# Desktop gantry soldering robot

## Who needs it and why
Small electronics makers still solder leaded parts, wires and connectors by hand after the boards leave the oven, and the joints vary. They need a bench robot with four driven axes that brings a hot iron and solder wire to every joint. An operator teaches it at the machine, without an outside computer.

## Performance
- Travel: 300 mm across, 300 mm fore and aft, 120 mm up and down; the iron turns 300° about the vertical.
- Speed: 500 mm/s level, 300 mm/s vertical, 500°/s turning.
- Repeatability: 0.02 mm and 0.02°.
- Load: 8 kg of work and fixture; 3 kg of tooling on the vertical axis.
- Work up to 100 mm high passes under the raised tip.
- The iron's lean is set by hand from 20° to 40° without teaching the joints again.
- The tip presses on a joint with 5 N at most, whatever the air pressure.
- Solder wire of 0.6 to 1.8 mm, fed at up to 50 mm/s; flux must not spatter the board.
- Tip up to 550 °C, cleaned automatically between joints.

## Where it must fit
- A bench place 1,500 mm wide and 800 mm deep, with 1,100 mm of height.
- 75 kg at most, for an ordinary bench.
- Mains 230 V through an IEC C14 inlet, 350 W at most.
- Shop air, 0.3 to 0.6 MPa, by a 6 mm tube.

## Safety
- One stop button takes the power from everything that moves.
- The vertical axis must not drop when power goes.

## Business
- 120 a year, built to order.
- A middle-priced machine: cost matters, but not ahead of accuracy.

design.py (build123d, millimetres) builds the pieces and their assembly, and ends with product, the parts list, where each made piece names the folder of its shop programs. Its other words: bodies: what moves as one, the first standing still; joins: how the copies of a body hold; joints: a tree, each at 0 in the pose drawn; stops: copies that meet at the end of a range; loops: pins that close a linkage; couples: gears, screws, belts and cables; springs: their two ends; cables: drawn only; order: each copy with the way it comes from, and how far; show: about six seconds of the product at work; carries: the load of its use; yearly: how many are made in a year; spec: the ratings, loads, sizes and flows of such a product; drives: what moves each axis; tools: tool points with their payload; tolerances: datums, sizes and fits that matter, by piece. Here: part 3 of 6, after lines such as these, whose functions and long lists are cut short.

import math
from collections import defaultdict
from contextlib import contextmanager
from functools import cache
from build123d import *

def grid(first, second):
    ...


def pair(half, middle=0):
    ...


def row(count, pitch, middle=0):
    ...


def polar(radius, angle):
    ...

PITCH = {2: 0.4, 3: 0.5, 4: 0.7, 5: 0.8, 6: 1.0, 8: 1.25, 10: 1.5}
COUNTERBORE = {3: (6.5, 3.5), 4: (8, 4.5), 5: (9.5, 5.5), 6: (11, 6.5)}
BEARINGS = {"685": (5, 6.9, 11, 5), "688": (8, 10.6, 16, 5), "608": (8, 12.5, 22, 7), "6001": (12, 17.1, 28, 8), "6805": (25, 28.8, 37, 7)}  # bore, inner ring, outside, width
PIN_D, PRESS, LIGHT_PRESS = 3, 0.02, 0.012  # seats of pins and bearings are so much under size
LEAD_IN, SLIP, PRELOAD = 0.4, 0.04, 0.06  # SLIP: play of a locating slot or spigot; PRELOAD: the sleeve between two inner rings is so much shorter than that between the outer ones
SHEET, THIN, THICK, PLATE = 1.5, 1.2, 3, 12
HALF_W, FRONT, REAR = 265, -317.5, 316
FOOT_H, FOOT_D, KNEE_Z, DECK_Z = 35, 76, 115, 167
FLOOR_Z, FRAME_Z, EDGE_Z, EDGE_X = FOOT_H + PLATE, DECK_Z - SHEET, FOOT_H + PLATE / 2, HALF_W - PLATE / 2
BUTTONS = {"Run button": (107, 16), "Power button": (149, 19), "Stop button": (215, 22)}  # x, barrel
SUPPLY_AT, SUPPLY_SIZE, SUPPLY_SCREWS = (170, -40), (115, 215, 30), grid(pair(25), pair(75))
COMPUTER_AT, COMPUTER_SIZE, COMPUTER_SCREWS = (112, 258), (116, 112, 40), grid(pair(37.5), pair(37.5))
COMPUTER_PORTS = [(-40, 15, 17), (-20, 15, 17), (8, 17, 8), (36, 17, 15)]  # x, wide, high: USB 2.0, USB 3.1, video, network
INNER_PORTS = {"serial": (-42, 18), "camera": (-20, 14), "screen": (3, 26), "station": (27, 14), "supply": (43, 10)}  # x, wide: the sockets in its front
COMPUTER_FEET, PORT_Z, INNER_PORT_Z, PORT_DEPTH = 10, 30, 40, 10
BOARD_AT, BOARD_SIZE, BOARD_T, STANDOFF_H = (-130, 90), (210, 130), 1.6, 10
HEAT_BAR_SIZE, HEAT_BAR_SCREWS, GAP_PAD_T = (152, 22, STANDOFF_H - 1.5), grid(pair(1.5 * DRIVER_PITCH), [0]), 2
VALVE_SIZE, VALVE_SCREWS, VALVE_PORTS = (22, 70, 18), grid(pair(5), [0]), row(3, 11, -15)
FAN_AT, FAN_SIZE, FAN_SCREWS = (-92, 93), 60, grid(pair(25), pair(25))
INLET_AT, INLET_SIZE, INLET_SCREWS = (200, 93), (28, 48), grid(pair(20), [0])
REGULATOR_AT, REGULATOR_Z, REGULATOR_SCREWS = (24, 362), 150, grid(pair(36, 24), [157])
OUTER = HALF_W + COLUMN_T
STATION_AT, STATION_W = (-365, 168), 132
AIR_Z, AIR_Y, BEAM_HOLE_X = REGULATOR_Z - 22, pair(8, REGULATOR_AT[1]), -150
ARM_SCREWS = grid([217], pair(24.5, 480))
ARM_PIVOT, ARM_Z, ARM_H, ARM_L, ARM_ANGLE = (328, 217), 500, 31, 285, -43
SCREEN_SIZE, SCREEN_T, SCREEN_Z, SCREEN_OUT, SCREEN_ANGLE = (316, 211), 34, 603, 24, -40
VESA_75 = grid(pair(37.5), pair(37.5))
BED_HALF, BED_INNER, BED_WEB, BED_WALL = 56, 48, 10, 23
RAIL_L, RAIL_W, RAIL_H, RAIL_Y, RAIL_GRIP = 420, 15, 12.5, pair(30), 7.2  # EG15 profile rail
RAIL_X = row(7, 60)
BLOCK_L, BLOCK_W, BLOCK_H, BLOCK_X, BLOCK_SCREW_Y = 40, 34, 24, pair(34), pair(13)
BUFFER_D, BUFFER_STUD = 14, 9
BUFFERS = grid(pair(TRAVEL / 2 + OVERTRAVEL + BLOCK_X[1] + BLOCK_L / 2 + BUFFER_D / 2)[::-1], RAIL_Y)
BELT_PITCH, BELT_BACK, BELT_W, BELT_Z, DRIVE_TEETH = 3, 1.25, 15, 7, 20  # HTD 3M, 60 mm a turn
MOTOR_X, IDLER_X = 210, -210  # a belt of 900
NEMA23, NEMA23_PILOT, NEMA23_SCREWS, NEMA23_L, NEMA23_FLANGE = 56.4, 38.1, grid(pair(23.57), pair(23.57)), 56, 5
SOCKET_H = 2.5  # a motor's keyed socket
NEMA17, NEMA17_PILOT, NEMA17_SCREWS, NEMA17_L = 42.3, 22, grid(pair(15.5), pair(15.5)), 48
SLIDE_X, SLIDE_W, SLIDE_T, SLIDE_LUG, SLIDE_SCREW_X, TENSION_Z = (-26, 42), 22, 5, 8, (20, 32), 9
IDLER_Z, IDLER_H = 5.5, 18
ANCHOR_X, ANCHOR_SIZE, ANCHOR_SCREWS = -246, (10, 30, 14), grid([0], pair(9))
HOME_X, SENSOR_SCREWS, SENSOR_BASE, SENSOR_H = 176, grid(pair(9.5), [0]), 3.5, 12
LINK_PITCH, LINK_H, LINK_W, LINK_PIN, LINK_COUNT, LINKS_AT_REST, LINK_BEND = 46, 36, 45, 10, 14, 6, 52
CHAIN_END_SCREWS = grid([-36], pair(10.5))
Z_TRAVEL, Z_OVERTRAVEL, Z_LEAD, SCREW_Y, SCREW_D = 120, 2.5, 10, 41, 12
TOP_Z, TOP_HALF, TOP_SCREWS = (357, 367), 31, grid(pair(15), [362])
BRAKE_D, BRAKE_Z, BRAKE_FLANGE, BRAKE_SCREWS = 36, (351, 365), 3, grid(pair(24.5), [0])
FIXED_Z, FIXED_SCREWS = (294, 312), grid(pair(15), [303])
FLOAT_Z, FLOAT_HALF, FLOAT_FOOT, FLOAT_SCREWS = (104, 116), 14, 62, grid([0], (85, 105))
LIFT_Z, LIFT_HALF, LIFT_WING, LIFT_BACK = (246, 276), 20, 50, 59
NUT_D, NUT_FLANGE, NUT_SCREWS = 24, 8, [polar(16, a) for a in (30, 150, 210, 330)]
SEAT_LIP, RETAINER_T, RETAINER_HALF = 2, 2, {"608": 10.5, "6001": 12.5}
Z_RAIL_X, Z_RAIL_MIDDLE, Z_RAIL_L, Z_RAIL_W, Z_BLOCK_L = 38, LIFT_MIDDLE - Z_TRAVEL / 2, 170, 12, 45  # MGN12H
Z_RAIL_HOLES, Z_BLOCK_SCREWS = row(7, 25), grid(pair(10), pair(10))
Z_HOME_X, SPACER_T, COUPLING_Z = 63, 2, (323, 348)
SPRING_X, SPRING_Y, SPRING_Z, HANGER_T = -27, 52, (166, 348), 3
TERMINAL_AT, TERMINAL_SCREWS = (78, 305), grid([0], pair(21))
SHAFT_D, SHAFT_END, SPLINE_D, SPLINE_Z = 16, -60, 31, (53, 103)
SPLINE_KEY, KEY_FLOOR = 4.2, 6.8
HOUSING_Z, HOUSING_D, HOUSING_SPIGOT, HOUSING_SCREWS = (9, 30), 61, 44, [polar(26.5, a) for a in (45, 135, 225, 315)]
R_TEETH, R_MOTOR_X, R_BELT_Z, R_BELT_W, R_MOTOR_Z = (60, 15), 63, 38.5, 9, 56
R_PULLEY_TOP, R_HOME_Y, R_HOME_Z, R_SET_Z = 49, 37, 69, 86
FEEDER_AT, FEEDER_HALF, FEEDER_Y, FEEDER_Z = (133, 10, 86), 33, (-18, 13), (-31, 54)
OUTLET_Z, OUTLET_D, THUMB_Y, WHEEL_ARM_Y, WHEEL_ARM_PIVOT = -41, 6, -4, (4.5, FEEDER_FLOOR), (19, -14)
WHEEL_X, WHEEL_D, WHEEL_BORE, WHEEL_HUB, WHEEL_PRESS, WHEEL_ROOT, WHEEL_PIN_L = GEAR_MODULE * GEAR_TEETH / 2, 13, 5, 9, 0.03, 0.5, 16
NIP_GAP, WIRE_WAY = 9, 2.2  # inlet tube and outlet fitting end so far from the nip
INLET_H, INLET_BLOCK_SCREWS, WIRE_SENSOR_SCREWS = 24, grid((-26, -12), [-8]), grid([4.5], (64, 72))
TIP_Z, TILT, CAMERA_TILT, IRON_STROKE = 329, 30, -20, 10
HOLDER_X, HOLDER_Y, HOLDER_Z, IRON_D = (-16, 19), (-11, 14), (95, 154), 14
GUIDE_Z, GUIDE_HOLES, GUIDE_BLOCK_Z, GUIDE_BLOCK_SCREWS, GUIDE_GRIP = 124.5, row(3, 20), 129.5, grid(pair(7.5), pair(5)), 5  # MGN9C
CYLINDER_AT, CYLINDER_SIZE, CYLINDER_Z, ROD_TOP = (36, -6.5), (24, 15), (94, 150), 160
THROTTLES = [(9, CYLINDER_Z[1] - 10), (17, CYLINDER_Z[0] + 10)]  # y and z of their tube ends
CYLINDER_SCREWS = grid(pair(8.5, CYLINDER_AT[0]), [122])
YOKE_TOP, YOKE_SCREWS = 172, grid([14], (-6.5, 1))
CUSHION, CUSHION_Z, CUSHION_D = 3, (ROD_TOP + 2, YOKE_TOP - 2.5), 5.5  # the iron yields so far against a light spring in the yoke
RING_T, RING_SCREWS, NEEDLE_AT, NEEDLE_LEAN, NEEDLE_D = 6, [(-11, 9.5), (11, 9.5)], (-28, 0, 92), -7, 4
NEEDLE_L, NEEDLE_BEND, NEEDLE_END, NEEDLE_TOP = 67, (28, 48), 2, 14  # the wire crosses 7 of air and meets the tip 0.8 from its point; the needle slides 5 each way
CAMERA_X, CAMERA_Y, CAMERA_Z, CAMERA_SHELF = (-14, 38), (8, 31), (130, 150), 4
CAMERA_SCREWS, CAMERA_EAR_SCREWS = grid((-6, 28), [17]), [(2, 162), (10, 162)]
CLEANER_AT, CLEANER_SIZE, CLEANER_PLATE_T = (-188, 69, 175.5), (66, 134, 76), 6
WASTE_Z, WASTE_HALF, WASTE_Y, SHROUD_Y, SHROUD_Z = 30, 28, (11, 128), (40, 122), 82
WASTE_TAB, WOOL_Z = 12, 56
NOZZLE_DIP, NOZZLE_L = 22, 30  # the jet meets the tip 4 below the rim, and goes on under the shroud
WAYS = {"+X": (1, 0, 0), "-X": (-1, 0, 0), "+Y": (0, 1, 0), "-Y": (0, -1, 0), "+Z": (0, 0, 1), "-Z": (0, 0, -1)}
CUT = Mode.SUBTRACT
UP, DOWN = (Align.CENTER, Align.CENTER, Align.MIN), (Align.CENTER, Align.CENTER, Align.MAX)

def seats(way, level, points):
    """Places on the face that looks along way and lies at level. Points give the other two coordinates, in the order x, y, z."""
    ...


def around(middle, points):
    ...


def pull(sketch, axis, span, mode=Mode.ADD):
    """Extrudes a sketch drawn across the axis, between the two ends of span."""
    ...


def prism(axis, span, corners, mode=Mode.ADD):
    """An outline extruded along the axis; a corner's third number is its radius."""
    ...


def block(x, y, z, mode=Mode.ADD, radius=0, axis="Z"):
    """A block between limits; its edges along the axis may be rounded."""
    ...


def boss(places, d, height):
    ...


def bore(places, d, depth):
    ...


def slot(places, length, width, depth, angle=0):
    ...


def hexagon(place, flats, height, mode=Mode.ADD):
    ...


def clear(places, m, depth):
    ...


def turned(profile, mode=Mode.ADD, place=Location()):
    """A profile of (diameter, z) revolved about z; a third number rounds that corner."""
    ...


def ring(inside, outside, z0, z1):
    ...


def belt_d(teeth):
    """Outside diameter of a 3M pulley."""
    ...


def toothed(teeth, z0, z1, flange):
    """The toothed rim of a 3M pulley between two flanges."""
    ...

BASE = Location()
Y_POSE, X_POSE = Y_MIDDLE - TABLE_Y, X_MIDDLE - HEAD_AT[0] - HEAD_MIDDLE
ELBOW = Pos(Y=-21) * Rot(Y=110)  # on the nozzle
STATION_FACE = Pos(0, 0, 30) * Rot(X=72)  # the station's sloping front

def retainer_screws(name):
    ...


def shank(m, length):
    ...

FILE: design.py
def make_foot():
    with BuildPart() as foot:
        turned([(0, 0), (FOOT_D, 0, 2), (FOOT_D, 11, 3), (30, 21), (18, 22), (18, 25), (10, 25), (10, FLOOR_Z), (0, FLOOR_Z)])
    return foot.part


# ================================================================ Bought drive parts
def make_large_motor():
    """NEMA 23: z = 0 is the flange's face."""
    half = pair(NEMA23 / 2)
    with BuildPart() as motor:
        block(half, half, (-NEMA23_L, 0), radius=3)
        for sx, sy in grid(pair(1), pair(1)):
            block((sx * 19, sx * 34), (sy * 19, sy * 34), (-NEMA23_L, -NEMA23_FLANGE), CUT, 4.5)
        for span in ((-NEMA23_L + 11, -NEMA23_L + 11.6), (-11.6, -11)):  # seams of the end caps
            with BuildSketch() as seam:
                Rectangle(NEMA23, NEMA23)
                Rectangle(NEMA23 - 1, NEMA23 - 1, mode=CUT)
            pull(seam.sketch, "Z", span, CUT)
        boss([Location()], NEMA23_PILOT, 1.6)
        block(pair(8), (-NEMA23 / 2 - SOCKET_H, 0), pair(4, 5 - NEMA23_L))
        clear(seats("+Z", 0, NEMA23_SCREWS), 4, NEMA23_FLANGE)
        bore([Pos(Z=2)], 8.1, NEMA23_L - 1)
        bore([Pos(Z=-12)], 30.4, 32)
    return motor.part


def rotor(shaft, length, out, core, core_span):
    with BuildPart() as part:
        turned([(0, 4 - length), (shaft, 4 - length), (shaft, core_span[0]), (core, core_span[0]), (core, core_span[1]), (shaft, core_span[1]), (shaft, out - 0.5), (shaft - 1, out), (0, out)])
        block((shaft / 2 - 0.5, shaft), pair(shaft), (6, out), CUT)
    return part.part


def make_large_rotor():
    return rotor(8, NEMA23_L, 32, 30, (-43.9, -12.1))


def make_small_motor():
    """NEMA 17: z = 0 is the flange's face."""
    a, b = NEMA17 / 2, NEMA17 / 2 - 4
    with BuildPart() as motor:
        prism("Z", (-NEMA17_L, 0), [(a, b), (b, a), (-b, a), (-a, b), (-a, -b), (-b, -a), (b, -a), (a, -b)])
        boss([Location()], NEMA17_PILOT, 2)
        block(pair(8), (-a - SOCKET_H, 0), pair(4, 5 - NEMA17_L))
        bore(seats("+Z", 0, NEMA17_SCREWS), 3, 6)
        bore([Pos(Z=2)], 5.1, NEMA17_L - 1)
        bore([Pos(Z=-9)], 26.4, 30)
    return motor.part


def make_small_rotor():
    return rotor(5, NEMA17_L, 24, 26, (-38.9, -9.1))


def make_rail():
    with BuildPart() as rail:
        half = [(RAIL_W / 2, 0), (RAIL_W / 2, 6), (RAIL_W / 2 - 1.5, 8), (RAIL_W / 2, 10), (RAIL_W / 2, RAIL_H)]
        prism("X", pair(RAIL_L / 2), half + [(-y, z) for y, z in half[::-1]])
        clear(seats("+Z", RAIL_H, grid(RAIL_X, [0])), 4, RAIL_H)
        bore(seats("+Z", RAIL_H, grid(RAIL_X, [0])), 7.5, RAIL_H - RAIL_GRIP)
    return rail.part


def guide_block(length, width, span, rail_w, rail_h, waist):
    """A ball block round its rail, which runs along x."""
    side = rail_w / 2 + 0.03
    half = [(side, span[0]), (side, waist - 2), (side - 1.4, waist), (side, waist + 2), (side, rail_h + 0.03)]
    block(pair(length / 2), pair(width / 2), span)
    prism("X", pair(length / 2), half + [(-y, z) for y, z in half[::-1]], CUT)


def make_guide_block():
    with BuildPart() as part:
        guide_block(BLOCK_L, BLOCK_W, (4.5, BLOCK_H), RAIL_W, RAIL_H, 8)
        bore(seats("+Z", BLOCK_H, grid([0], BLOCK_SCREW_Y)), 4, 6)
    return part.part


def miniature_rail(length, width, height, waist, holes, grip):
    half = [(width / 2, 0), (width / 2, waist - 2), (width / 2 - 1.5, waist), (width / 2, waist + 2), (width / 2, height)]
    with BuildPart() as rail:
        prism("X", pair(length / 2), half + [(-y, z) for y, z in half[::-1]])
        clear(seats("+Z", height, grid(holes, [0])), 3, height)
        bore(seats("+Z", height, grid(holes, [0])), 5.8, height - grip)
    return rail.part


def make_z_rail():
    return miniature_rail(Z_RAIL_L, Z_RAIL_W, 8, 5.5, Z_RAIL_HOLES, 3.5)


def make_z_block():
    with BuildPart() as part:
        guide_block(Z_BLOCK_L, 27, (3, 13), Z_RAIL_W, 8, 5.5)
        bore(seats("+Z", 13, Z_BLOCK_SCREWS), 3, 3.5)
    return part.part


def make_iron_rail():
    return miniature_rail(55, 9, 6.5, 4.2, GUIDE_HOLES, 3)


def make_iron_block():
    with BuildPart() as part:
        guide_block(29, 20, (2, 10), 9, 6.5, 4.2)
        bore(seats("+Z", 10, [p[::-1] for p in GUIDE_BLOCK_SCREWS]), 3, 3.5)
    return part.part


def buffer(height):
    with BuildPart() as part:
        turned(shank(6, BUFFER_STUD) + [(BUFFER_D, 0), (BUFFER_D, height, 1.5), (0, height)])
    return part.part


BRAKE_DISC = (BRAKE_Z[0] + 3, BRAKE_Z[0] + 5)


def make_brake():
    under = TOP_Z[0] - BRAKE_FLANGE
    with BuildPart() as brake:
        boss([Pos(Z=BRAKE_Z[0])], BRAKE_D, BRAKE_Z[1] - BRAKE_Z[0])
        block(pair(28.5), pair(5), (under, TOP_Z[0]), radius=4)
        clear(seats("+Z", TOP_Z[0], BRAKE_SCREWS), 3, BRAKE_FLANGE)
        bore([Pos(Z=BRAKE_Z[1])], 15, BRAKE_Z[1] - BRAKE_Z[0])
        bore([Pos(Z=BRAKE_DISC[1] + 0.1)], 29, BRAKE_DISC[1] - BRAKE_DISC[0] + 0.2)
    return brake.part


def make_brake_disc():
    """Its hub slides onto the flat of the motor's shaft."""
    span = (BRAKE_Z[0] + 1, BRAKE_Z[0] + 9)
    with BuildPart() as disc:
        ring(8.02, 14, *span)
        ring(12, 28, *BRAKE_DISC)
        block((3.51, 5), pair(3), span)
    return disc.part


def make_drive_pulley():
    with BuildPart() as pulley:
        boss([Pos(Z=-3)], 18, IDLER_Z + 3)
        toothed(DRIVE_TEETH, IDLER_Z, IDLER_Z + IDLER_H, 24)
        bore([Pos(Z=BLOCK_H)], 8, 30)
        bore(seats("+X", 9, [(0, 1.5)]), 4, 9)
    return pulley.part


def make_idler():
    _, _, outside, width = BEARINGS["685"]
    with BuildPart() as idler:
        toothed(DRIVE_TEETH, 0, IDLER_H, 24)
        bore([Pos(Z=IDLER_H)], outside - 1.5, IDLER_H)
        bore(seats("+Z", IDLER_H, [(0, 0)]) + seats("-Z", 0, [(0, 0)]), outside - LIGHT_PRESS, width)
    return idler.part


def belt(first, second, span):
    """A closed belt round two pulleys, each (x, teeth)."""
    (xa, ta), (xb, tb) = first, second
    lean = math.degrees(math.acos((belt_d(ta) - belt_d(tb)) / 2 / (xb - xa)))
    with BuildPart() as loop:
        for more, mode in ((BELT_BACK, Mode.ADD), (0, CUT)):
            ra, rb = belt_d(ta) / 2 + more, belt_d(tb) / 2 + more
            a, b = [around((x, 0), [polar(r, lean), polar(r, turn), polar(r, -lean)]) for x, r, turn in ((xa, ra, 180), (xb, rb, 0))]
            with BuildSketch() as outline:
                with BuildLine():
                    ThreePointArc(*a)
                    ThreePointArc(*b)
                    Line(a[0], b[0])
                    Line(a[2], b[2])
                make_face()
            pull(outline.sketch, "Z", span, mode)
    return loop.part


def make_axis_belt():
    return belt((IDLER_X, DRIVE_TEETH), (MOTOR_X, DRIVE_TEETH), (BELT_Z, BELT_Z + BELT_W))


def make_r_belt():
    return belt((0, R_TEETH[0]), (R_MOTOR_X, R_TEETH[1]), (R_BELT_Z, R_BELT_Z + R_BELT_W))


R_PULLEY_SET_Z = 34


def make_large_r_pulley():
    rim = R_PULLEY_TOP - 12
    with BuildPart() as pulley:
        turned([(0, HOUSING_Z[1]), (28.5, HOUSING_Z[1]), (28.5, HOUSING_Z[1] + 1), (42, HOUSING_Z[1] + 1), (42, rim), (0, rim)])
        toothed(R_TEETH[0], rim, R_PULLEY_TOP, 61)
        bore([Pos(Z=R_PULLEY_TOP)], BEARINGS["6805"][0], 20)
        bore(seats("+X", 21, [(0, R_PULLEY_SET_Z)]), 3, 21)
    return pulley.part


def make_small_r_pulley():
    rim = R_PULLEY_TOP - 12
    with BuildPart() as pulley:
        boss([Pos(Z=rim - 6)], 13, 6)
        toothed(R_TEETH[1], rim, R_PULLEY_TOP, 18)
        bore([Pos(Z=R_PULLEY_TOP)], 5, 20)
        bore(seats("+X", 6.5, [(0, R_PULLEY_SET_Z)]), 3, 6.5)
    return pulley.part


def make_hub_nut():
    with BuildPart() as nut:
        turned([(25, 0), (33, 0), (33, 5.5), (28.5, 5.5), (28.5, 6), (25, 6)])
        bore(seats("-Z", 0, [polar(14.6, a) for a in (0, 90, 180, 270)]), 2.5, 3)
    return nut.part


def make_home_sensor():
    with BuildPart() as sensor:
        block(pair(13), pair(6.5), (0, SENSOR_BASE))
        for y in ((-6.5, -2.5), (2.5, 6.5)):
            block(pair(3), y, (SENSOR_BASE, SENSOR_H))
        clear(seats("+Z", SENSOR_BASE, SENSOR_SCREWS), 3, SENSOR_BASE)
    return sensor.part


def make_ball_screw():
    low, top = FLOAT_Z[1] - 6, COUPLING_Z[0] + 11
    with BuildPart() as screw:
        turned([(0, low), (7.2, low), (8, low + 0.4), (8, low + 8), (SCREW_D, low + 8), (SCREW_D, FIXED_Z[0]), (8, FIXED_Z[0]), (8, COUPLING_Z[0] - 2), (6, COUPLING_Z[0] - 2), (6, top), (0, top)])
        block((2.5, 4), pair(4), (COUPLING_Z[0], top), CUT)
    return screw.part

def make_ball_nut():
    """z = 0 is the flange's seat."""
    with BuildPart() as nut:
        boss([Location()], 40, NUT_FLANGE)
        block(pair(20), pair(15), (0, NUT_FLANGE), Mode.INTERSECT)
        boss([Pos(Z=-32)], NUT_D, 32)
        bore([Pos(Z=NUT_FLANGE)], SCREW_D + 0.1, 40)
        clear(seats("+Z", NUT_FLANGE, NUT_SCREWS), 4, NUT_FLANGE)
    return nut.part


COUPLING_SET_Z = (COUPLING_Z[0] + 5, COUPLING_Z[1] - 5)


def make_coupling():
    low, high = COUPLING_Z
    with BuildPart() as coupling:
        turned([(6, low), (20, low), (20, low + 9), (16, low + 9), (16, high - 9), (20, high - 9), (20, high), (8, high), (8, low + 11.5), (6, low + 11.5)])
        bore(seats("+X", 10, grid([0], COUPLING_SET_Z)), 3, 10)
    return coupling.part


SHAFT_TOP = LIFT_Z[1] + 11


def make_spline_shaft():
    with BuildPart() as shaft:
        turned([(0, SHAFT_END), (SHAFT_D - 1.6, SHAFT_END), (SHAFT_D, SHAFT_END + 0.8), (SHAFT_D, LIFT_Z[0]), (12, LIFT_Z[0]), (12, SHAFT_TOP - 0.8), (10.4, SHAFT_TOP), (0, SHAFT_TOP)])
        for side in pair(1):
            block((side * KEY_FLOOR, side * SHAFT_D), pair(SPLINE_KEY / 2), (SHAFT_END, LIFT_Z[0]), CUT)
    return shaft.part


def make_spline_nut():
    with BuildPart() as nut:
        ring(SHAFT_D + 0.06, SPLINE_D - 0.03, *SPLINE_Z)
        for side in pair(1):
            block((side * (KEY_FLOOR + 0.05), side * 10), pair(SPLINE_KEY / 2 - 0.02), SPLINE_Z)
        block((14, 16), pair(2.1), pair(8, R_SET_Z), CUT)
    return nut.part


def make_balance_spring():
    length = SPRING_Z[1] - SPRING_Z[0]
    with BuildPart() as spring:
        ring(8, 10, 3.5, length - 3.5)
        with Locations(Pos(Z=2) * Rot(X=90), Pos(Z=length - 2) * Rot(X=90)):
            Torus(4.45, 0.45)
    return spring.part


def spring_post(reach, stud):
    """z = 0 is the seat; the hook lies under the head, at reach."""
    with BuildPart() as post:
        turned(shank(3, stud) + [(4, 0), (4, reach + 1), (7, reach + 1), (7, reach + 4), (0, reach + 4)])
        hexagon(Pos(Z=reach + 4), 2, -2, CUT)
    return post.part


def link_cheeks(outer, x, flat):
    """A pair of the chain's side plates: outer ones have the holes, inner ones the studs."""
    half, t = LINK_W / 2, 2.8
    for side in pair(1):
        y = (side * half, side * (half - t)) if outer else (side * (half - t - 0.15), side * (half - 2 * t))
        with BuildSketch(Plane.XZ) as cheek:
            with Locations((x, 0)):
                Circle(LINK_H / 2)
                Rectangle(abs(flat), LINK_H, align=(Align.MIN if flat > 0 else Align.MAX, Align.CENTER))
                if outer:
                    Circle(LINK_PIN / 2 + 0.1, mode=CUT)
        pull(cheek.sketch, "Y", y)
        if not outer:
            boss(seats("+Y" if side > 0 else "-Y", y[0], [(x, 0)]), LINK_PIN, t)


def make_chain_link():
    half, t, middle = LINK_W / 2, 2.8, LINK_PITCH / 2
    with BuildPart() as link:
        for side in pair(1):
            block(pair(11, middle), (side * half, side * (half - 2 * t)), pair(LINK_H / 2))
            bore(seats("+Y" if side > 0 else "-Y", side * half, [(LINK_PITCH, 0)]), LINK_H + 1, t + 0.15)
            bore(seats("-Y" if side > 0 else "+Y", side * (half - 2 * t), [(0, 0)]), LINK_H + 1, t)
            block(pair(8, middle), pair(half - 2 * t), (side * LINK_H / 2, side * (LINK_H / 2 - 3)))
        link_cheeks(True, 0, 13.5)
        link_cheeks(False, LINK_PITCH, -13.5)
    return link.part


def chain_end(outer):
    floor = -LINK_H / 2 - 0.5
    with BuildPart() as end:
        link_cheeks(outer, 0, -28)
        block((-50, -20), pair(LINK_W / 2), (floor, floor + 3))
        for side in pair(1):
            block((-50, -20), (side * LINK_W / 2, side * (LINK_W / 2 - 5.6)), (floor, 2))
        clear(seats("+Z", floor + 3, CHAIN_END_SCREWS), 4, 3)
        for y in row(4, 7):
            block((-50, -43), pair(1.5, y), (floor, floor + 3), CUT)  # the cables are tied to this comb
    return end.part


# ================================================================ Bought parts of the iron unit and the feeder
def make_soldering_iron():
    low, high = HOLDER_Z
    with BuildPart() as iron:
        turned([(0, 0), (1, 0), (6.5, 12), (6.5, 19), (13, 21), (13, 24), (12, 24.5), (13, 25), (13, 31), (12, 31), (12, low - RING_T - 4), (IRON_D, low - RING_T - 3), (IRON_D, high + 2), (11, high + 2),
                (11, high + 14), (13, high + 14), (13, high + 22), (10, high + 22), (10, high + 30), (12, high + 30), (12, high + 34), (0, high + 34)])
    return iron.part


PISTON_Z = CYLINDER_Z[0] + 14


def make_cylinder():
    (x, y), (wide, thick), (low, high) = CYLINDER_AT, CYLINDER_SIZE, CYLINDER_Z
    with BuildPart() as body:
        block(pair(wide / 2, x), pair(thick / 2, y), CYLINDER_Z, radius=1)
        for groove in pair(4, x):
            block(pair(1, groove), (y - thick / 2, y - thick / 2 + 1), CYLINDER_Z, CUT)
        bore(seats("+Z", high, [CYLINDER_AT]), 4.06, high - PISTON_Z)
        bore(seats("+Z", PISTON_Z + 8 + IRON_STROKE, [CYLINDER_AT]), 10.06, 8 + IRON_STROKE)
        clear(seats("-Y", y - thick / 2, CYLINDER_SCREWS), 3, thick)
        for reach, z in THROTTLES:
            boss(seats("+Y", y + thick / 2, [(x, z)]), 7, reach + 4 - y - thick / 2)
    return body.part


def make_piston_rod():
    with BuildPart() as rod:
        turned([(0, PISTON_Z), (10, PISTON_Z), (10, PISTON_Z + 8), (4, PISTON_Z + 8), (4, ROD_TOP - 8), (7, ROD_TOP - 8), (7, ROD_TOP), (3, ROD_TOP), (3, ROD_TOP - 7), (0, ROD_TOP - 7)])
    return rod.part


def make_cushion_screw():
    head, top = CUSHION_Z[1] - ROD_TOP, YOKE_TOP - ROD_TOP
    with BuildPart() as screw:
        turned(shank(3, 6) + [(4, 0), (4, head), (8, head), (8, top), (0, top)])
        hexagon(Pos(Z=top), 2, -2, CUT)
    return screw.part


def make_feed_needle():
    with BuildPart() as needle:
        with BuildLine(Plane.XZ) as way:
            bend = JernArc((0, -NEEDLE_L), (0, -1), *NEEDLE_BEND)
            Line(bend @ 1, bend @ 1 + bend % 1 * NEEDLE_END)
        with BuildSketch(Plane.XY.offset(-NEEDLE_L)) as section:
            Circle(1.25)
            Circle(1, mode=CUT)
        sweep(section.sketch, way.line)
        ring(2, NEEDLE_D, -NEEDLE_L, NEEDLE_TOP)
    return needle.part


def make_tube_fitting():
    with BuildPart() as fitting:
        turned([(NEEDLE_D, -5), (6.5, -5), (6.5, 5), (5, 5), (5, 7), (2, 7), (2, 0.5), (NEEDLE_D, 0.5)])
    return fitting.part


def make_needle_nut():
    with BuildPart() as nut:
        turned([(NEEDLE_D, 0), (5.5, 0), (7, 2), (7, 11), (6, 12), (NEEDLE_D, 12)])
    return nut.part


def make_outlet_fitting():
    with BuildPart() as fitting:
        turned([(WIRE_WAY, -NIP_GAP), (3, -NIP_GAP), (OUTLET_D, -14), (OUTLET_D, OUTLET_Z), (7.5, OUTLET_Z), (7.5, OUTLET_Z - 26), (WIRE_WAY, OUTLET_Z - 26)])
        hexagon(Pos(Z=OUTLET_Z - 24), 10, 8)
        bore([Pos(Z=OUTLET_Z)], WIRE_WAY, 26)
    return fitting.part


def make_wheel_pin():
    with BuildPart() as pin:
        turned(shank(4, 4) + [(WHEEL_BORE - 0.04, 0), (WHEEL_BORE - 0.04, WHEEL_PIN_L), (9, WHEEL_PIN_L), (9, WHEEL_PIN_L + 4), (0, WHEEL_PIN_L + 4)])
        hexagon(Pos(Z=WHEEL_PIN_L + 4), 2.5, -2.5, CUT)
    return pin.part


def make_thumb_screw():
    with BuildPart() as screw:
        turned(shank(4, 16) + [(8, 0), (8, 2), (12, 2), (12, 5.5), (0, 5.5)])
    return screw.part


def make_wire_sensor():
    low = FEEDER_Z[1]
    with BuildPart() as sensor:
        prism("Z", (low + 0.5, low + INLET_H), [(-4.5, -14, 1), (9, -14, 1), (9, 5), (-4.5, 5, 4)])
        bore(seats("+Z", low + INLET_H, [(0, 0)]), 3, INLET_H)
        clear(seats("-Y", -14, WIRE_SENSOR_SCREWS), 3, 19)
    return sensor.part


def make_camera():
    with BuildPart() as camera:
        block(CAMERA_X, CAMERA_Y, CAMERA_Z, radius=2)
        boss(seats("-Z", CAMERA_Z[0], [(8, sum(CAMERA_Y) / 2)]), 12, 3)
        bore(seats("+Z", CAMERA_Z[1], CAMERA_SCREWS), 3, 7)
    return camera.part


# ================================================================ Bought electrics, air parts and furniture
def make_supply():
    wide, long, high = SUPPLY_SIZE
    with BuildPart() as supply:
        block(pair(wide / 2), pair(long / 2), (0, high), radius=1)
        block(pair(wide / 2 - 10), (long / 2 - 14, long / 2), (high - 14, high), CUT)  # terminals
        slot(seats("+Z", high, grid(row(7, 13), (-60, 0, 55))), 45, 5, 1, 90)
        bore(seats("-Z", 0, SUPPLY_SCREWS), 4, 6)
    return supply.part


def make_gap_pad():
    length, width, _ = HEAT_BAR_SIZE
    with BuildPart() as pad:
        block(pair(length / 2 - 1), pair(width / 2 - 1), (0, GAP_PAD_T))
    return pad.part


def make_computer():
    wide, long, high = COMPUTER_SIZE
    with BuildPart() as computer:
        block(pair(wide / 2), pair(long / 2), (COMPUTER_FEET, COMPUTER_FEET + high), radius=5)
        boss(seats("+Z", 0, COMPUTER_SCREWS), 12, COMPUTER_FEET)
        bore(seats("-Z", 0, COMPUTER_SCREWS), 4, 8)
        for x, port_w, port_h in COMPUTER_PORTS:
            block(pair(port_w / 2, x), (long / 2 - PORT_DEPTH, long / 2), pair(port_h / 2, PORT_Z), CUT)
        for x, port_w in INNER_PORTS.values():
            block(pair(port_w / 2, x), (-long / 2, PORT_DEPTH - long / 2), pair(4, INNER_PORT_Z), CUT)
    return computer.part


def make_fan():
    half = pair(FAN_SIZE / 2)
    with BuildPart() as fan:
        block(half, half, (-15, 0), radius=4)
        bore([Location()], FAN_SIZE - 3, 15)
        boss([Pos(Z=-15)], 26, 15)
        for angle in range(0, 360, 60):
            with Locations(Rot(Z=angle) * Pos(20.5, 0, -7.5) * Rot(X=35)):
                Box(17, 14, 1)
        bore(seats("+Z", 0, FAN_SCREWS), 4, 15)
    return fan.part


def make_mains_inlet():
    wide, high = INLET_SIZE
    with BuildPart() as inlet:
        block(pair(wide / 2), pair(high / 2), (-40, 0), radius=1.5)
        block(pair(25), pair(high / 2 + 3), (0, 3), radius=3)
        block(pair(12), pair(8, -10), (-14, 3), CUT, 2)  # IEC 60320 C14
        block(pair(10), pair(6, 13), (3, 6), radius=1)
        clear(seats("+Z", 3, INLET_SCREWS), 3, 3)
    return inlet.part


def air_valve(ports):
    """Push-in fittings on top; the port in the end is the 5/2 valve's silencer, and the 2/2 valve's outlet."""
    wide, long, high = VALVE_SIZE
    with BuildPart() as valve:
        block(pair(wide / 2), (-long / 2, 8), (0, high), radius=1)
        block(pair(wide / 2 - 2), (8, long / 2), (1, high - 1), radius=2)
        boss(seats("+Z", high, grid([0], ports)), 9, 8)
        boss(seats("-Y", -long / 2, [(0, high / 2)]), 9, 4)
        bore(seats("-Z", 0, VALVE_SCREWS), 3, 10)
    return valve.part


def make_regulator():
    (x, y), z = REGULATOR_AT, REGULATOR_Z
    with BuildPart() as regulator:
        block(pair(43, x), (REAR, REAR + 2), (z - 2, z + 15))
        block(pair(20, x), (REAR, y + 20), (z - 2, z))
        block(pair(20, x), pair(20, y), (z - 42, z - 2), radius=4)
        turned([(0, z - 92), (32, z - 92, 8), (32, z - 42), (24, z - 42), (24, z + 14), (33, z + 14), (33, z + 44, 4), (0, z + 44)], place=Pos(x, y))
        boss(seats("-X", x - 20, grid(AIR_Y, [AIR_Z])) + seats("+X", x + 20, [(y, AIR_Z)]), 12, 14)
        clear(seats("+Y", REAR + 2, REGULATOR_SCREWS), 4, 2)
    return regulator.part


def push_button(barrel):
    with BuildPart() as button:
        turned([(0, -32), (barrel - 3, -32), (barrel - 3, -18), (barrel, -18), (barrel, 0), (barrel + 3, 0), (barrel + 3, 1), (barrel, 3), (barrel - 3, 3), (barrel - 3, 2), (barrel - 5, 2), (barrel - 5, 4.5, 0.6), (0, 4.5)])
    return button.part


def make_stop_button():
    with BuildPart() as button:
        turned([(0, -48), (21, -48), (21, -16), (22, -16), (22, 1), (29, 1), (29, 6), (22, 6), (22, 10), (30, 10), (30, 21, 3), (0, 23)])
    return button.part


def make_terminal_block():
    with BuildPart() as terminal:
        block(pair(9), pair(26), (0, 4), radius=2)
        block(pair(9), pair(16), (4, 18))
        clear(seats("+Z", 4, TERMINAL_SCREWS), 3, 4)
    return terminal.part


def make_joystick():
    with BuildPart() as pad:
        prism("Z", (0, 24), [(-68, -48, 14), (-34, -48, 12), (-24, -18, 8), (24, -18, 8), (34, -48, 12), (68, -48, 14), (58, 42, 20), (-58, 42, 20)])
        boss(seats("+Z", 24, grid(pair(22), [0])), 16, 10)
        boss(seats("+Z", 24, [*around((40, 20), [polar(9, a) for a in (0, 90, 180, 270)]), (-40, 20)]), 8, 3)
    return pad.part


STATION_H, STATION_SEAM, STATION_DEPTH = 99, 38, 128


def station_section(span, mode=Mode.ADD):
    half = STATION_W / 2
    prism("Y", span, [(-half + 6, 2, 6), (half - 6, 2, 6), (half, 26, 20), (half - 2, STATION_H, 10), (2 - half, STATION_H, 10), (-half, 26, 20)], mode)


def make_station_front():
    with BuildPart() as front:
        prism("X", pair(STATION_W / 2), [(14, 2), (STATION_SEAM, 2), (STATION_SEAM, STATION_H), (22.4, STATION_H, 5), (0, 30, 4), (2, 20)])
        station_section((0, STATION_SEAM), Mode.INTERSECT)
        for x in row(15, 7):
            block(pair(1.6, x), (0, 15), (4, 10), CUT)  # vents
        boss([STATION_FACE * Pos(-50, 17)], 22, 3)  # the iron's socket and plug
        boss([STATION_FACE * Pos(-50, 17)], 14, 20)
        with Locations(STATION_FACE * Pos(-52, 51)):
            Box(11, 17, 3, align=UP)
    return front.part


def make_station_case():
    with BuildPart() as case:
        station_section((STATION_SEAM, STATION_DEPTH))
        boss(seats("+Z", 0, grid(pair(45), (STATION_SEAM + 6, STATION_DEPTH - 12))), 10, 2)
    return case.part


STATION_DISPLAY = ((-32, 29), (29, 65))


def make_station_bezel():
    with BuildPart() as bezel:
        prism("Z", (0, 1), [(-33, 16, 3), (31, 16, 3), (39, 67, 2), (-41, 67, 2)])
        block(*STATION_DISPLAY, (0, 1), CUT)
        for x in row(4, 15, -1):
            block(pair(6.5, x), (18, 26), (1, 2), radius=1.5)
    return bezel.part


def make_station_display():
    with BuildPart() as display:
        block(*STATION_DISPLAY, (0, 0.8))
    return display.part


def make_arm_bracket():
    (x, y), top, face = ARM_PIVOT, ARM_Z - 2, OUTER + 8
    with BuildPart() as bracket:
        block((OUTER, face), pair(20, y), (446, 515), radius=4, axis="X")
        turned([(0, 466), (36, 466, 6), (54, 482, 12), (54, top), (0, top)], place=Pos(x, y))
        for side in pair(1):
            prism("Y", (y + side * 7, y + side * 15), [(face, 449), (x, 467), (x, top - 4), (face + 10, top - 8), (face, top + 2)])
        bore([Pos(x, y, top)], 12.1, 22)
        clear(seats("+X", face, ARM_SCREWS), 6, 8)
    return bracket.part


def make_screen_arm():
    with BuildPart() as arm:
        prism("Z", (0, ARM_H), [(-25, -26, 23), (ARM_L + 18, -17, 16), (ARM_L + 18, 17, 16), (-25, 26, 23)])
        fillet(arm.edges().group_by(Axis.Z)[-1], 3)
        boss(seats("-Z", 0, [(0, 0)]), 12, 22)
        bore(seats("+Z", ARM_H, [(ARM_L, 0)]), 12.1, 23)
        slot(seats("-Z", 0, [(ARM_L / 2, 0)]), ARM_L - 70, 24, ARM_H - 5)
    return arm.part


def make_arm_cap():
    with BuildPart() as cap:
        turned([(0, 0), (26, 0), (26, 0.8), (16, 2.2), (0, 2.5)])
    return cap.part


def make_screen_swivel():
    middle = SCREEN_Z - ARM_Z
    with BuildPart() as swivel:
        turned([(0, ARM_H - 20), (12, ARM_H - 20), (12, ARM_H), (28, ARM_H), (28, middle + 16, 5), (0, middle + 16)])
        block(pair(9), (4 - SCREEN_OUT, 0), pair(12, middle))
        block(pair(46), (-SCREEN_OUT, 4 - SCREEN_OUT), pair(46, middle), radius=8, axis="Y")
        clear(seats("+Y", 4 - SCREEN_OUT, around((0, middle), VESA_75)), 4, 4)  # VESA 75
    return swivel.part


SCREEN_GLASS = (280, 174)


def make_screen():
    wide, high = SCREEN_SIZE
    with BuildPart() as screen:
        block(pair(wide / 2), (-SCREEN_T, 10 - SCREEN_T), pair(high / 2), radius=10, axis="Y")
        block(pair(wide / 2 - 12), (10 - SCREEN_T, 0), pair(high / 2 - 12), radius=6, axis="Y")
        block(pair(SCREEN_GLASS[0] / 2 + 1.1), (-SCREEN_T, 2 - SCREEN_T), pair(SCREEN_GLASS[1] / 2 + 1.1), CUT, 13.1, "Y")
        bore(seats("+Y", 0, VESA_75), 4, 8)
    return screen.part


def make_screen_glass():
    with BuildPart() as glass:
        block(pair(SCREEN_GLASS[0] / 2), (0.5 - SCREEN_T, 2 - SCREEN_T), pair(SCREEN_GLASS[1] / 2), radius=12, axis="Y")
    return glass.part


SCREEN_PLUG = (-82, -13, -SCREEN_SIZE[1] / 2 + 12)


def make_screen_plug():
    with BuildPart() as plug:
        prism("Y", pair(7), [(-12, 0), (-12, -22, 3), (-5, -27), (5, -27), (12, -22, 3), (12, 0)])
    return plug.part


def make_air_nozzle():
    """Along y through the post, with its push-in elbow at the front."""
    with BuildPart() as nozzle:
        boss(seats("+Y", -14, [(0, 0)]), 4, NOZZLE_L + 14)
        boss(seats("+Y", -26, [(0, 0)]), 10, 12)
        boss([ELBOW], 10, 22)
        bore(seats("+Y", NOZZLE_L, [(0, 0)]), 2.2, NOZZLE_L + 23)
        bore([ELBOW * Pos(Z=22)], 2.2, 23)
    return nozzle.part


def make_brass_wool():
    """A pad under the jet, heaped up to the rim on its left."""
    span, heap = (WASTE_Y[0] + 3, SHROUD_Y[0] - 1), CLEANER_SIZE[2] - 5
    with BuildPart() as wool:
        block(pair(WASTE_HALF - 3), span, (WASTE_Z + 1, WOOL_Z), radius=8)
        block((4 - WASTE_HALF, -9), (span[0] + 3, span[1] - 1), (WOOL_Z, heap), radius=6)
        with Locations(*[(-16.5, y, heap) for y in (23, 32)], *[(x, y, WOOL_Z) for x, y in grid(row(3, 10, 7), (21, 31))]):
            Sphere(6.2)
    return wool.part


# ================================================================ Pieces: material, finish, and what is bought
AL, PROFILE, SHEET_STEEL, STAINLESS = "aluminium 6061-T6", "aluminium 6063-T6", "steel DC01", "stainless steel 304"
SILVER, BLUE_GREY, ORANGE, BLACK = "aluminium", "#5a6d7e paint", "#ff8c22 paint", "black plastic"
PIECES = {}


def made(material, finish, *names, **more):
    for name in names:
        PIECES[name] = {"folder": name.lower().replace(" ", "_"), "material": material, "finish": finish, **more}


def bought(name, what, material=None, finish=None, grams=None, **more):
    PIECES[name] = {"bought": what, **{k: v for k, v in dict(material=material, finish=finish, grams=grams).items() if v}, **more}


def threads(places, m, depth, male=False, pitch=None):
    return [{"male": male, "d": m, "pitch": pitch or PITCH[m], "from": list(p.position), "to": list((p * Pos(Z=-depth)).position)} for p in places]


made(AL, SILVER, "Bottom plate", "Left side plate", "Right side plate", "Front cross plate", "Rear plate", "Ledge", "Left column", "Right column", "Y end plate", "Y carriage", "Fixture plate", "X carriage", "Belt clamp", "Tension anchor",
     "Head back plate", "Head bottom plate", "Z motor plate", "Fixed bearing block", "Floating bearing block", "Z carriage", "Spline housing", "R motor bracket",
     "Spool stand", "Feeder spacer", "Spindle", "Spindle flange", "Feeder body", "Inlet block", "Shaft clamp", "Clamp link", "Arc hanger", "Arc", "Slide plate", "Cylinder pad", "Iron holder", "Holder cap", "Needle ring",
     "Cleaner bracket", "Cleaner plate", "Nozzle block", "Nozzle post", "Beam strip", "Y end strip", "Catch bar")
made(AL, SILVER, "Spline hub", threads=threads([Pos(Z=HOUSING_Z[0])], 25, 6, True, 1))
made(PROFILE, SILVER, "Beam", "Y bed")
made(SHEET_STEEL, BLUE_GREY, "Deck", "Deck strip", "Front panel", "Rear panel", "Cable box", "Shelf", "Arm stop", "Y cover", "Chain shelf", "Cleaner box", "Cleaner side", "Cleaner shroud")
made(SHEET_STEEL, ORANGE, "Drawer front", "Finger cup", "Drawer tray", "Head cover", "Cover facet", "Cover top")
made(SHEET_STEEL, "#b4b7bb paint", "Feeder bracket")
made("mild steel S235", "#3f4f5e paint", "Duct")
made("mild steel S235", "zinc steel", "Idler slide", "Wheel arm", "Spring hanger")
made("stainless steel 303", "stainless steel", "Idler spacer", "Idler collar", "Screw spacer", "Shaft spacer", "Screw sleeve", "Shaft sleeve", "Hub sleeve", "Screw outer sleeve", "Shaft outer sleeve")
made(STAINLESS, "stainless steel", "Waste tray", "Lock plate", "Screw retainer", "Shaft retainer")
made("stainless steel 430", "stainless steel", "Feeder lid")
made("stainless steel 420", "stainless steel", "Feed wheel", "Piercing wheel")
made("brass C360", "brass", "Feed gear")
made("acetal (POM)", BLACK, "Drawer runner")
made("PA12", BLACK, "Yoke", "Camera bracket")
made("FR4", "green plastic", "Control board")
made(AL, SILVER, "Belt wedge", "Wedge stop", "Heat bar")
made(STAINLESS, "stainless steel", "Inlet tube")

LARGE_MOTOR, SMALL_MOTOR = "two-phase stepper motor NEMA 23 x 56, 1.8 degrees, 1.26 N m, 2 A, 4 mH, shaft 8 x 32", "two-phase stepper motor NEMA 17 x 48, 1.8 degrees, 0.5 N m, 1.5 A"
bought("Large motor", LARGE_MOTOR, "steel", "black paint", 560)
bought("Large rotor", LARGE_MOTOR, "steel", "steel", 180)
bought("Small motor", SMALL_MOTOR, "steel", "black paint", 270, threads=threads(seats("+Z", 0, NEMA17_SCREWS), 3, 6))
bought("Small rotor", SMALL_MOTOR, "steel", "steel", 100)
bought("Rail", "profile rail guide EG15, 420 long, preloaded", "steel", "steel", 520)
bought("Guide block", "profile rail guide EG15, 420 long, preloaded", "steel", "steel", 110, threads=threads(seats("+Z", BLOCK_H, grid([0], BLOCK_SCREW_Y)), 4, 6))
bought("Z rail", "profile rail guide MGN12H, 170 long", "steel", "steel", 106)
bought("Z block", "profile rail guide MGN12H, 170 long", "steel", "steel", 54, threads=threads(seats("+Z", 13, Z_BLOCK_SCREWS), 3, 3.5))
bought("Iron rail", "profile rail guide MGN9C, 55 long", "steel", "steel", 20)
bought("Iron block", "profile rail guide MGN9C, 55 long", "steel", "steel", 16, threads=threads(seats("+Z", 10, [p[::-1] for p in GUIDE_BLOCK_SCREWS]), 3, 3))
bought("End buffer", "polyurethane buffer 14 x 20 on an M6 steel stud, thread lock", "steel", "black rubber", 12, threads=threads([Location()], 6, BUFFER_STUD, True))
bought("Z buffer", "polyurethane buffer 14 x 12 on an M6 steel stud, thread lock", "steel", "black rubber", 8, threads=threads([Location()], 6, BUFFER_STUD, True))
BRAKE_UNIT = "spring-applied power-off brake 36 x 14, 0.25 N m, 24 V 5 W, hub for an 8 shaft with flat"
bought("Brake", BRAKE_UNIT, "steel", "blackened steel", 80)
bought("Brake disc", BRAKE_UNIT, "steel", "steel", 12)
bought("Drive pulley", "timing pulley HTD 3M, 20 teeth, 15 wide, bore 8", "aluminium", "aluminium", threads=threads(seats("+X", 9, [(0, 1.5)]), 4, 5))
bought("Idler", "toothed idler HTD 3M, 20 teeth, 15 wide, bored for two bearings 685", "aluminium", "aluminium")
bought("Axis belt", "toothed belt HTD 3M, 3 mm pitch, 900 long, 15 wide", "rubber", "black rubber")
bought("R belt", "toothed belt HTD 3M, 3 mm pitch, 246 long, 9 wide", "rubber", "black rubber")
bought("Large R pulley", "timing pulley HTD 3M, 60 teeth, 9 wide, bore 25", "aluminium", "aluminium", threads=threads(seats("+X", 21, [(0, R_PULLEY_SET_Z)]), 3, 8.5))
bought("Small R pulley", "timing pulley HTD 3M, 15 teeth, 9 wide, bore 5", "aluminium", "aluminium", threads=threads(seats("+X", 6.5, [(0, R_PULLEY_SET_Z)]), 3, 4))
bought("Hub nut", "self-locking bearing nut M25 x 1", "steel", "blackened steel", threads=threads([Pos(Z=6)], 25, 6, pitch=1))
bought("Ball screw", "ball screw 12 x 10 lead with flange nut, machined ends", "steel", "steel", threads=threads([Pos(Z=COUPLING_Z[0] - 2)], 8, 8, True, 0.75))
bought("Ball nut", "ball screw 12 x 10 lead with flange nut, machined ends", "steel", "steel")
bought("Coupling", "disc coupling 20 x 25, bores 6 and 8", "aluminium", "aluminium", threads=threads(seats("+X", 10, grid([0], COUPLING_SET_Z)), 3, 6))
bought("Spline shaft", "ball spline 16 with cylindrical nut, machined end", "steel", "chrome", threads=threads([Pos(Z=SHAFT_TOP)], 12, 10, True, 1))
bought("Spline nut", "ball spline 16 with cylindrical nut, machined end", "steel", "steel")
bought("Balance spring", "extension spring 1 x 10, free length 130, 0.12 N/mm, 4 N initial tension", "spring steel", "steel", 25)
bought("Upper spring post", "shoulder screw 4 x 21, M3, thread lock", "steel", "steel", threads=threads([Location()], 3, 8, True))
bought("Lower spring post", "shoulder screw 4 x 8, M3, thread lock", "steel", "steel", threads=threads([Location()], 3, HANGER_T, True))
bought("Home sensor", "slotted photo sensor, home switch, 5 to 24 V NPN, 5 mm slot", "PBT-GF30", BLACK, 3)
for size in BEARINGS:
    bought(f"Inner ring {size}", f"BEARING {size}")
    bought(f"Outer ring {size}", f"BEARING {size}")
for part in ("Chain link", "Chain fixed end", "Chain moving end"):
    bought(part, "drag chain 30 x 33 inside, pitch 46, radius 55, with end brackets and tie combs", "PA6", "#26262a plastic")
bought("Soldering iron", "robot soldering iron 24 V 150 W with temperature sensor and plated copper tip", "stainless steel", "stainless steel", 110)
bought("Cylinder", "double-acting air cylinder, bore 10, stroke 10, 0.3 to 0.6 MPa, with two throttles", "aluminium", "aluminium")
bought("Piston rod", "double-acting air cylinder, bore 10, stroke 10, 0.3 to 0.6 MPa, with two throttles", "stainless steel", "steel", threads=threads([Pos(Z=ROD_TOP)], 3, 7))
bought("Cushion screw", "shoulder screw 4 x 9.5, M3, thread lock", "steel", "steel", threads=threads([Location()], 3, 6, True))
bought("Cushion spring", "compression spring 0.3 x 5.5, free length 13, 5 active coils, 0.11 N/mm", "spring steel", "steel", 0.1)
bought("Feed needle", "solder feed needle with its nut, for wire of 0.6 to 1.8", "stainless steel", "stainless steel", 5, threads=threads([Pos(Z=NEEDLE_TOP)], 4, 5, True) + threads([Pos(Z=12 - NEEDLE_L)], 4, 12, True))
bought("Tube fitting", "push-in fitting M4 for 3 mm tube", "brass", "chrome", threads=threads([Pos(Z=0.5)], 4, 5.5))
bought("Needle nut", "solder feed needle with its nut, for wire of 0.6 to 1.8", "brass", "brass", threads=threads([Pos(Z=12)], 4, 12))
bought("Outlet fitting", "solder feed tube inlet fitting, 6 shank", "brass", "brass")
bought("Wheel pin", "shoulder screw 5 x 16, M4, thread lock", "steel", "steel", threads=threads([Location()], 4, 4, True))
bought("Thumb screw", "knurled thumb screw DIN 653 M4 x 16", "steel", "steel", threads=threads([Location()], 4, 16, True))
bought("Wire sensor", "optical wire run-out and jam sensor, 5 to 24 V NPN", "ABS", "#dcdcdc plastic")
bought("Camera", "5 MP USB camera with ring light, 5 V 2 W, plug-in lead with a 6 mm plug at the camera", "ABS", BLACK, 45, threads=threads(seats("+Z", CAMERA_Z[1], CAMERA_SCREWS), 3, 7))
bought("Power supply", "enclosed power supply 230 V to 24 V, 320 W", "aluminium", "aluminium", 900, threads=threads(seats("-Z", 0, SUPPLY_SCREWS), 4, 6))
bought("Computer", "fanless mini computer 24 V 15 W", "aluminium", "dark grey paint", 650, threads=threads(seats("-Z", 0, COMPUTER_SCREWS), 4, 8))
bought("Fan", "fan 60 x 15, 24 V 2 W", "PBT-GF30", BLACK, 35, threads=threads(seats("+Z", 0, FAN_SCREWS), 4, 15))
bought("Mains inlet", "IEC C14 inlet with switch, 4 A fuse and filter, 250 V", "PA6", BLACK, 70)
bought("Valve", "5/2 solenoid air valve 24 V 2 W, 0.15 to 0.7 MPa, with push-in fittings", "aluminium", "aluminium", 70, threads=threads(seats("-Z", 0, VALVE_SCREWS), 3, 10))
bought("Blow valve", "2/2 solenoid air valve, normally closed, 24 V 2 W, 0 to 0.7 MPa, with push-in fittings", "aluminium", "aluminium", 70, threads=threads(seats("-Z", 0, VALVE_SCREWS), 3, 10))
bought("Filter regulator", "air filter regulator 0.05 to 0.7 MPa with bracket", "aluminium", BLACK, 280)
for part, (_, barrel) in BUTTONS.items():
    what = f"emergency stop button {barrel} mm, two NC contacts, twist release, 24 V 6 A" if part == "Stop button" else f"steel push button switch {barrel} mm, 24 V 2 A"
    bought(part, what, "ABS" if part == "Stop button" else "stainless steel", "#c8231e plastic" if part == "Stop button" else "chrome", 2 * barrel - 10, threads=threads([Location()], barrel, 16, True, 1))
    bought(part + " nut", f"panel nut M{barrel} x 1", "brass", "steel", threads=threads([Pos(Z=3.5)], barrel, 3.5, pitch=1))
bought("Stop legend", "yellow legend disc 60 for a 22 mm stop button", "PVC", "#f4e93c plastic")
bought("Terminal block", "plug-in terminal block, 24 poles, 24 V 6 A", "PA6", "green plastic", 20)
bought("Joystick", "wireless joystick controller", "ABS", BLACK, 190)
STATION_UNIT = "soldering station 230 V 150 W, 50 to 550 C, with thermostat, thermal fuse and data port"
bought("Station front", STATION_UNIT, "ABS", "#1e1f22 plastic", 300)
bought("Station case", STATION_UNIT, "ABS", "#a9dde2 plastic", 1600)
bought("Station bezel", STATION_UNIT, "ABS", "#a8aab0 plastic")
bought("Station display", STATION_UNIT, "glass", "#80866f plastic")
ARM_UNIT = "monitor arm with friction swivels, VESA 75"
bought("Arm bracket", ARM_UNIT, "aluminium", "#9a9a9a paint")
bought("Arm washer", ARM_UNIT, "PA6", BLACK)
bought("Screen arm", ARM_UNIT, "aluminium", "#b4b4b2 paint", 330)
bought("Arm cap", ARM_UNIT, "PA6", BLACK)
bought("Screen swivel", ARM_UNIT, "aluminium", "#9a9a9a paint", 190)
SCREEN_UNIT = "10.1 inch capacitive touch screen 24 V 10 W with its lead"
bought("Screen", SCREEN_UNIT, "aluminium", "#2a2a30 paint", 1150, threads=threads(seats("+Y", 0, VESA_75), 4, 8))
bought("Screen glass", SCREEN_UNIT, "glass", "#060608 plastic")
bought("Screen plug", SCREEN_UNIT, "PVC", "#b9c4dc plastic")
bought("Air nozzle", "air blow nozzle 4 mm with push-in elbow", "brass", "chrome", 14)
bought("Brass wool", "brass wool pad for tip cleaning", "brass", "brass", 25)
bought("Foot", "levelling foot 76 with rubber pad, M10", "steel", "black rubber", 190, threads=threads([Pos(Z=FLOOR_Z)], 10, FLOOR_Z - 25, True))
bought("Standoff", "brass hexagon standoff M3 x 10, male and female", "brass", "brass", threads=threads([Location()], 3, 6, True) + threads([Pos(Z=STANDOFF_H)], 3, 7))
bought("Grommet", "rubber grommet for a 20 hole", "rubber", "black rubber")
bought("Small grommet", "rubber grommet for a 9.5 hole", "rubber", "black rubber")
bought("Duct grommet", "rubber grommet for a 30 hole", "rubber", "black rubber")
bought("Split grommet", "split rubber grommet for a 24 hole", "rubber", "black rubber")
bought("Gap pad", "self-adhesive thermal gap pad 2 thick, 3 W/m K, insulating", "silicone", "#9aa7c0 plastic")
bought("Cable clip", "screw mount M4 with cable tie", "PA6", BLACK)
bought("Earth lug", "toothed ring terminal M4, 1.5 mm2", "copper", "steel")
bought("Earth bar", "earth terminal bar, seven ways", "brass", "brass")
bought("Earth stud", "STUD M4x10", finish=BLUE_GREY)  # pressed in before the panel is coated, with its thread and the lug's seat masked
for part, what in {"Foot nut": "ISO4032 M10", "Lock nut": "ISO4032 M4", "Earth nut": "ISO4032 M4", "Screw nut, thread lock": "ISO4035 M8x0.75", "Shaft nut, thread lock": "ISO4035 M12x1", "Gland nut": "ISO4035 M12x1.5", "Gland": "GLAND M12", "Magnet": "MAGNET 6x3",
                   "Clinch nut M3": "CLINCH M3", "Clinch nut M4": "CLINCH M4", "Column dowel": "ISO2338 5x20", "Head dowel": "ISO2338 5x20", "Dowel": "ISO2338 3x8", "Stop pin": "ISO2338 5x20", "Long pin": "ISO2338 3x24", "Short pin": "ISO2338 3x14"}.items():
    bought(part, what)

# ================================================================ Order of assembly: each step places its copies and gives them their body
PLACES, BODIES, JOINS, ORDER = defaultdict(list), defaultdict(list, frame=[]), [], [[]]
STANDARDS = {"Cap": "ISO4762", "Button": "ISO7380", "Hexagon": "ISO4017", "Set": "ISO4026"}


def new(name, body, place):
    PLACES[name].append(place)
    BODIES[body].append(f"{name}-{len(PLACES[name])}")
    return BODIES[body][-1]


def toward(frame, way):
    return [round(v, 5) for v in (frame * Pos(*WAYS[way])).position - frame.position]


def put(name, body, frame, way, travel, places=(Location(),), **words):
    """One step: copies of a piece come from way, as seen in frame."""
    copies = [new(name, body, frame * p) for p in places]
    ORDER[-1].append({"put": copies, **({"from": toward(frame, way), "travel": travel} if way else {}), **words})
    return copies[0] if len(copies) == 1 else copies


def unit(frame, way, travel, *parts):
    """The parts of one bought unit, each (name, body, place), in one step."""
    copies = [new(name, body, frame * place) for name, body, place in parts]
    ORDER[-1].append({"put": copies, "from": toward(frame, way), "travel": travel})
    return copies


def screws(kind, m, length, body, frame, places, sunk=False, locked=None):
    """Screws that ride on an axis are locked, unless they are undone in daily use."""
    locked = body not in ("frame", "screen") if locked is None else locked
    name = f"{kind} screw M{m}x{length}" + (", thread lock" if locked else "")
    bought(name, f"{STANDARDS[kind]} M{m}x{length}")
    places = [frame * p * Pos(Z=-COUNTERBORE[m][1] if sunk else 0) for p in places]
    copies = [new(name, body, p) for p in places]
    ORDER[-1].append({"put": copies, "from": toward(places[0], "+Z"), "travel": length + 2 + 8 * sunk})
    return copies[0] if len(copies) == 1 else copies


def set_screws(m, length, body, frame, way, tip, points, **words):
    """Set screws whose tips bear at that level."""
    return screws("Set", m, length, body, frame, [p * Pos(Z=length) for p in seats(way, tip, points)], **words)


def bearing(size, inner, outer, frame, way, z):
    return unit(frame, way, 15, (f"Inner ring {size}", inner, Pos(Z=z)), (f"Outer ring {size}", outer, Pos(Z=z)))


def two_bearings(size, inner, outer, frame, span, housing, spacer):
    """A bearing from each side of a housing, with a sleeve between their inner rings."""
    width = BEARINGS[size][3]
    join(bearing(size, inner, outer, frame, "-Z", span[0])[1], housing, "press")
    put(spacer, inner, frame, "+Z", 30, [Pos(Z=span[0] + width)])
    join(bearing(size, inner, outer, frame, "+Z", span[1] - width)[1], housing, "press")


def retained_bearings(size, inner, outer, frame, span, housing, kind):
    """Two bearings go into one seat, with a sleeve between their inner and their outer rings; a retainer clamps them, and the shaft's nut preloads them."""
    width = BEARINGS[size][3]
    join(unit(frame, "+Z", 35, (f"Inner ring {size}", inner, Pos(Z=span[0])), (f"Outer ring {size}", outer, Pos(Z=span[0])))[1], housing, "press")
    put(f"{kind} outer sleeve", outer, frame, "+Z", 30, [Pos(Z=span[0] + width)])
    put(f"{kind} sleeve", inner, frame, "+Z", 30, [Pos(Z=span[0] + width)])
    join(unit(frame, "+Z", 15, (f"Inner ring {size}", inner, Pos(Z=span[1] - width - PRELOAD)), (f"Outer ring {size}", outer, Pos(Z=span[1] - width)))[1], housing, "press")
    put(f"{kind} retainer", outer, frame, "+Z", 10, [Pos(Z=span[1])])
    screws("Button", 3, 8, outer, frame, seats("+Z", span[1] + RETAINER_T, retainer_screws(size)))


def join(a, b, how):
    JOINS.append([a, b, how])


def dowels(name, body, frame, way, level, points, piece):
    """Pins that are pressed into the piece down to that level."""
    for place in seats(way, level, points):
        join(put(name, body, frame * place, "+Z", 20), piece, "press")


def clinch_nuts(m, body, frame, places, sheet):
    for place in places:
        join(put(f"Clinch nut M{m}", body, frame * place, "+Z", 5), sheet, "press")


def earth_point(sheet, place, t, turns=(0,)):
    """A flush stud from the sheet's far face, with a lug for each turn and a nut; returns the lugs' places."""
    join(put("Earth stud", "frame", place, "-Z", 12), sheet, "press")
    lugs = [place * Pos(Z=t + k) * Rot(Z=turn) for k, turn in enumerate(turns)]
    for lug in lugs:
        put("Earth lug", "frame", lug, "+Z", 10)
    put("Earth nut", "frame", lugs[-1] * Pos(Z=1), "+Z", 10)
    return lugs

def glands(way, level, points, path=None):
    put("Gland", "frame", BASE, way, 12, seats(way, level, points))
    for gland in seats(way, level, points):
        nut = gland * Pos(Z=-SHEET) * Rot(X=180)
        put("Gland nut", "frame", nut, *((None, 0) if path else ("+Z", 12)), **({"path": path(nut)} if path else {}))


def cable_clips(places):
    for place in places:
        put("Cable clip", "frame", place, "+Z", 10)
        screws("Button", 4, 8, "frame", place, [Pos(Z=2)])


@contextmanager
def bench(name, frame=None, way=None, travel=None, **words):
    """A group that is built aside and then put in."""
    ORDER.append([])
    yield
    steps = ORDER.pop()
    ORDER[-1] += [{"group": name, "steps": steps}, {"put": ["@" + name], **(words or {"from": toward(frame, way), "travel": travel})}]


def belt_drive(axis, frame):
    """Rails, motor, idler and belt of one belt axis; returns the copies that its joints name."""
    carriage, motor, idler = ("table" if axis == "y" else "head"), f"{axis} motor", f"{axis} idler"
    with bench(f"{axis} motor with pulley", frame, "-Z", 100):
        at = frame * Pos(X=MOTOR_X) * Rot(Z=-90)
        stator, shaft = unit(at, "+Z", 10, ("Large motor", "frame", Pos(Z=-BED_WEB)), ("Large rotor", motor, Pos(Z=-BED_WEB)))
        pulley = put("Drive pulley", motor, at, "+Z", 30)
        set_screws(4, 5, motor, at, "+X", 3.5, [(0, 1.5)])
    screws("Cap", 4, 12, "frame", at, seats("-Z", -BED_WEB - NEMA23_FLANGE, NEMA23_SCREWS), locked=True)
    put("Rail", "frame", frame, "+Z", 30, [Pos(Y=y) for y in RAIL_Y])
    screws("Cap", 4, 16, "frame", frame, seats("+Z", RAIL_GRIP, grid(RAIL_X, RAIL_Y)), locked=True)
    pose = Y_POSE if axis == "y" else X_POSE
    blocks = [put("Guide block", carriage, frame, "-X", 480, [Pos(pose + x, y) for y in RAIL_Y]) for x in BLOCK_X[::-1]]
    buffers = put("End buffer", "frame", frame, "+Z", 25, seats("+Z", 0, BUFFERS))
    put("Home sensor", "frame", frame, "+Z", 30, [Pos(X=HOME_X)])
    screws("Button", 3, 10, "frame", frame * Pos(X=HOME_X), seats("+Z", SENSOR_BASE, SENSOR_SCREWS), locked=True)
    put("Tension anchor", "frame", frame, "+Z", 30, [Pos(X=ANCHOR_X)])
    screws("Cap", 4, 16, "frame", frame * Pos(X=ANCHOR_X), seats("+Z", ANCHOR_SIZE[2], ANCHOR_SCREWS), sunk=True, locked=True)
    at = frame * Pos(X=IDLER_X)
    put("Idler slide", "frame", at, "+Z", 30)
    screws("Cap", 4, 12, "frame", at, seats("+Z", SLIDE_T, grid(SLIDE_SCREW_X, [0])), locked=True)
    screws("Hexagon", 4, 25, "frame", frame, seats("-X", ANCHOR_X - ANCHOR_SIZE[0] / 2, [(0, TENSION_Z)]))  # a spanner sets 40 N a strand from the channel's open side
    with bench(f"{axis} idler with bearings", frame, "+Z", 30):
        wheel = put("Idler", idler, at, "+Z", 10, [Pos(Z=IDLER_Z)])
        two_bearings("685", "frame", idler, at, (IDLER_Z, IDLER_Z + IDLER_H), wheel, "Idler spacer")
    put("Idler collar", "frame", at, "+Z", 10, [Pos(Z=IDLER_Z + IDLER_H)])
    screws("Cap", 5, 25, "frame", at, seats("+Z", IDLER_Z + IDLER_H + SPACER_T, [(0, 0)]), locked=True)
    band = put("Axis belt", "frame", frame, None, 0, in_place="wound")  # an endless belt, laid over its pulleys while the idler is slack
    return dict(stator=stator, rotor=shaft, pulley=pulley, idler=wheel, belt=band, near=[blocks[0][0], buffers[0]], far=[blocks[1][0], buffers[2]])
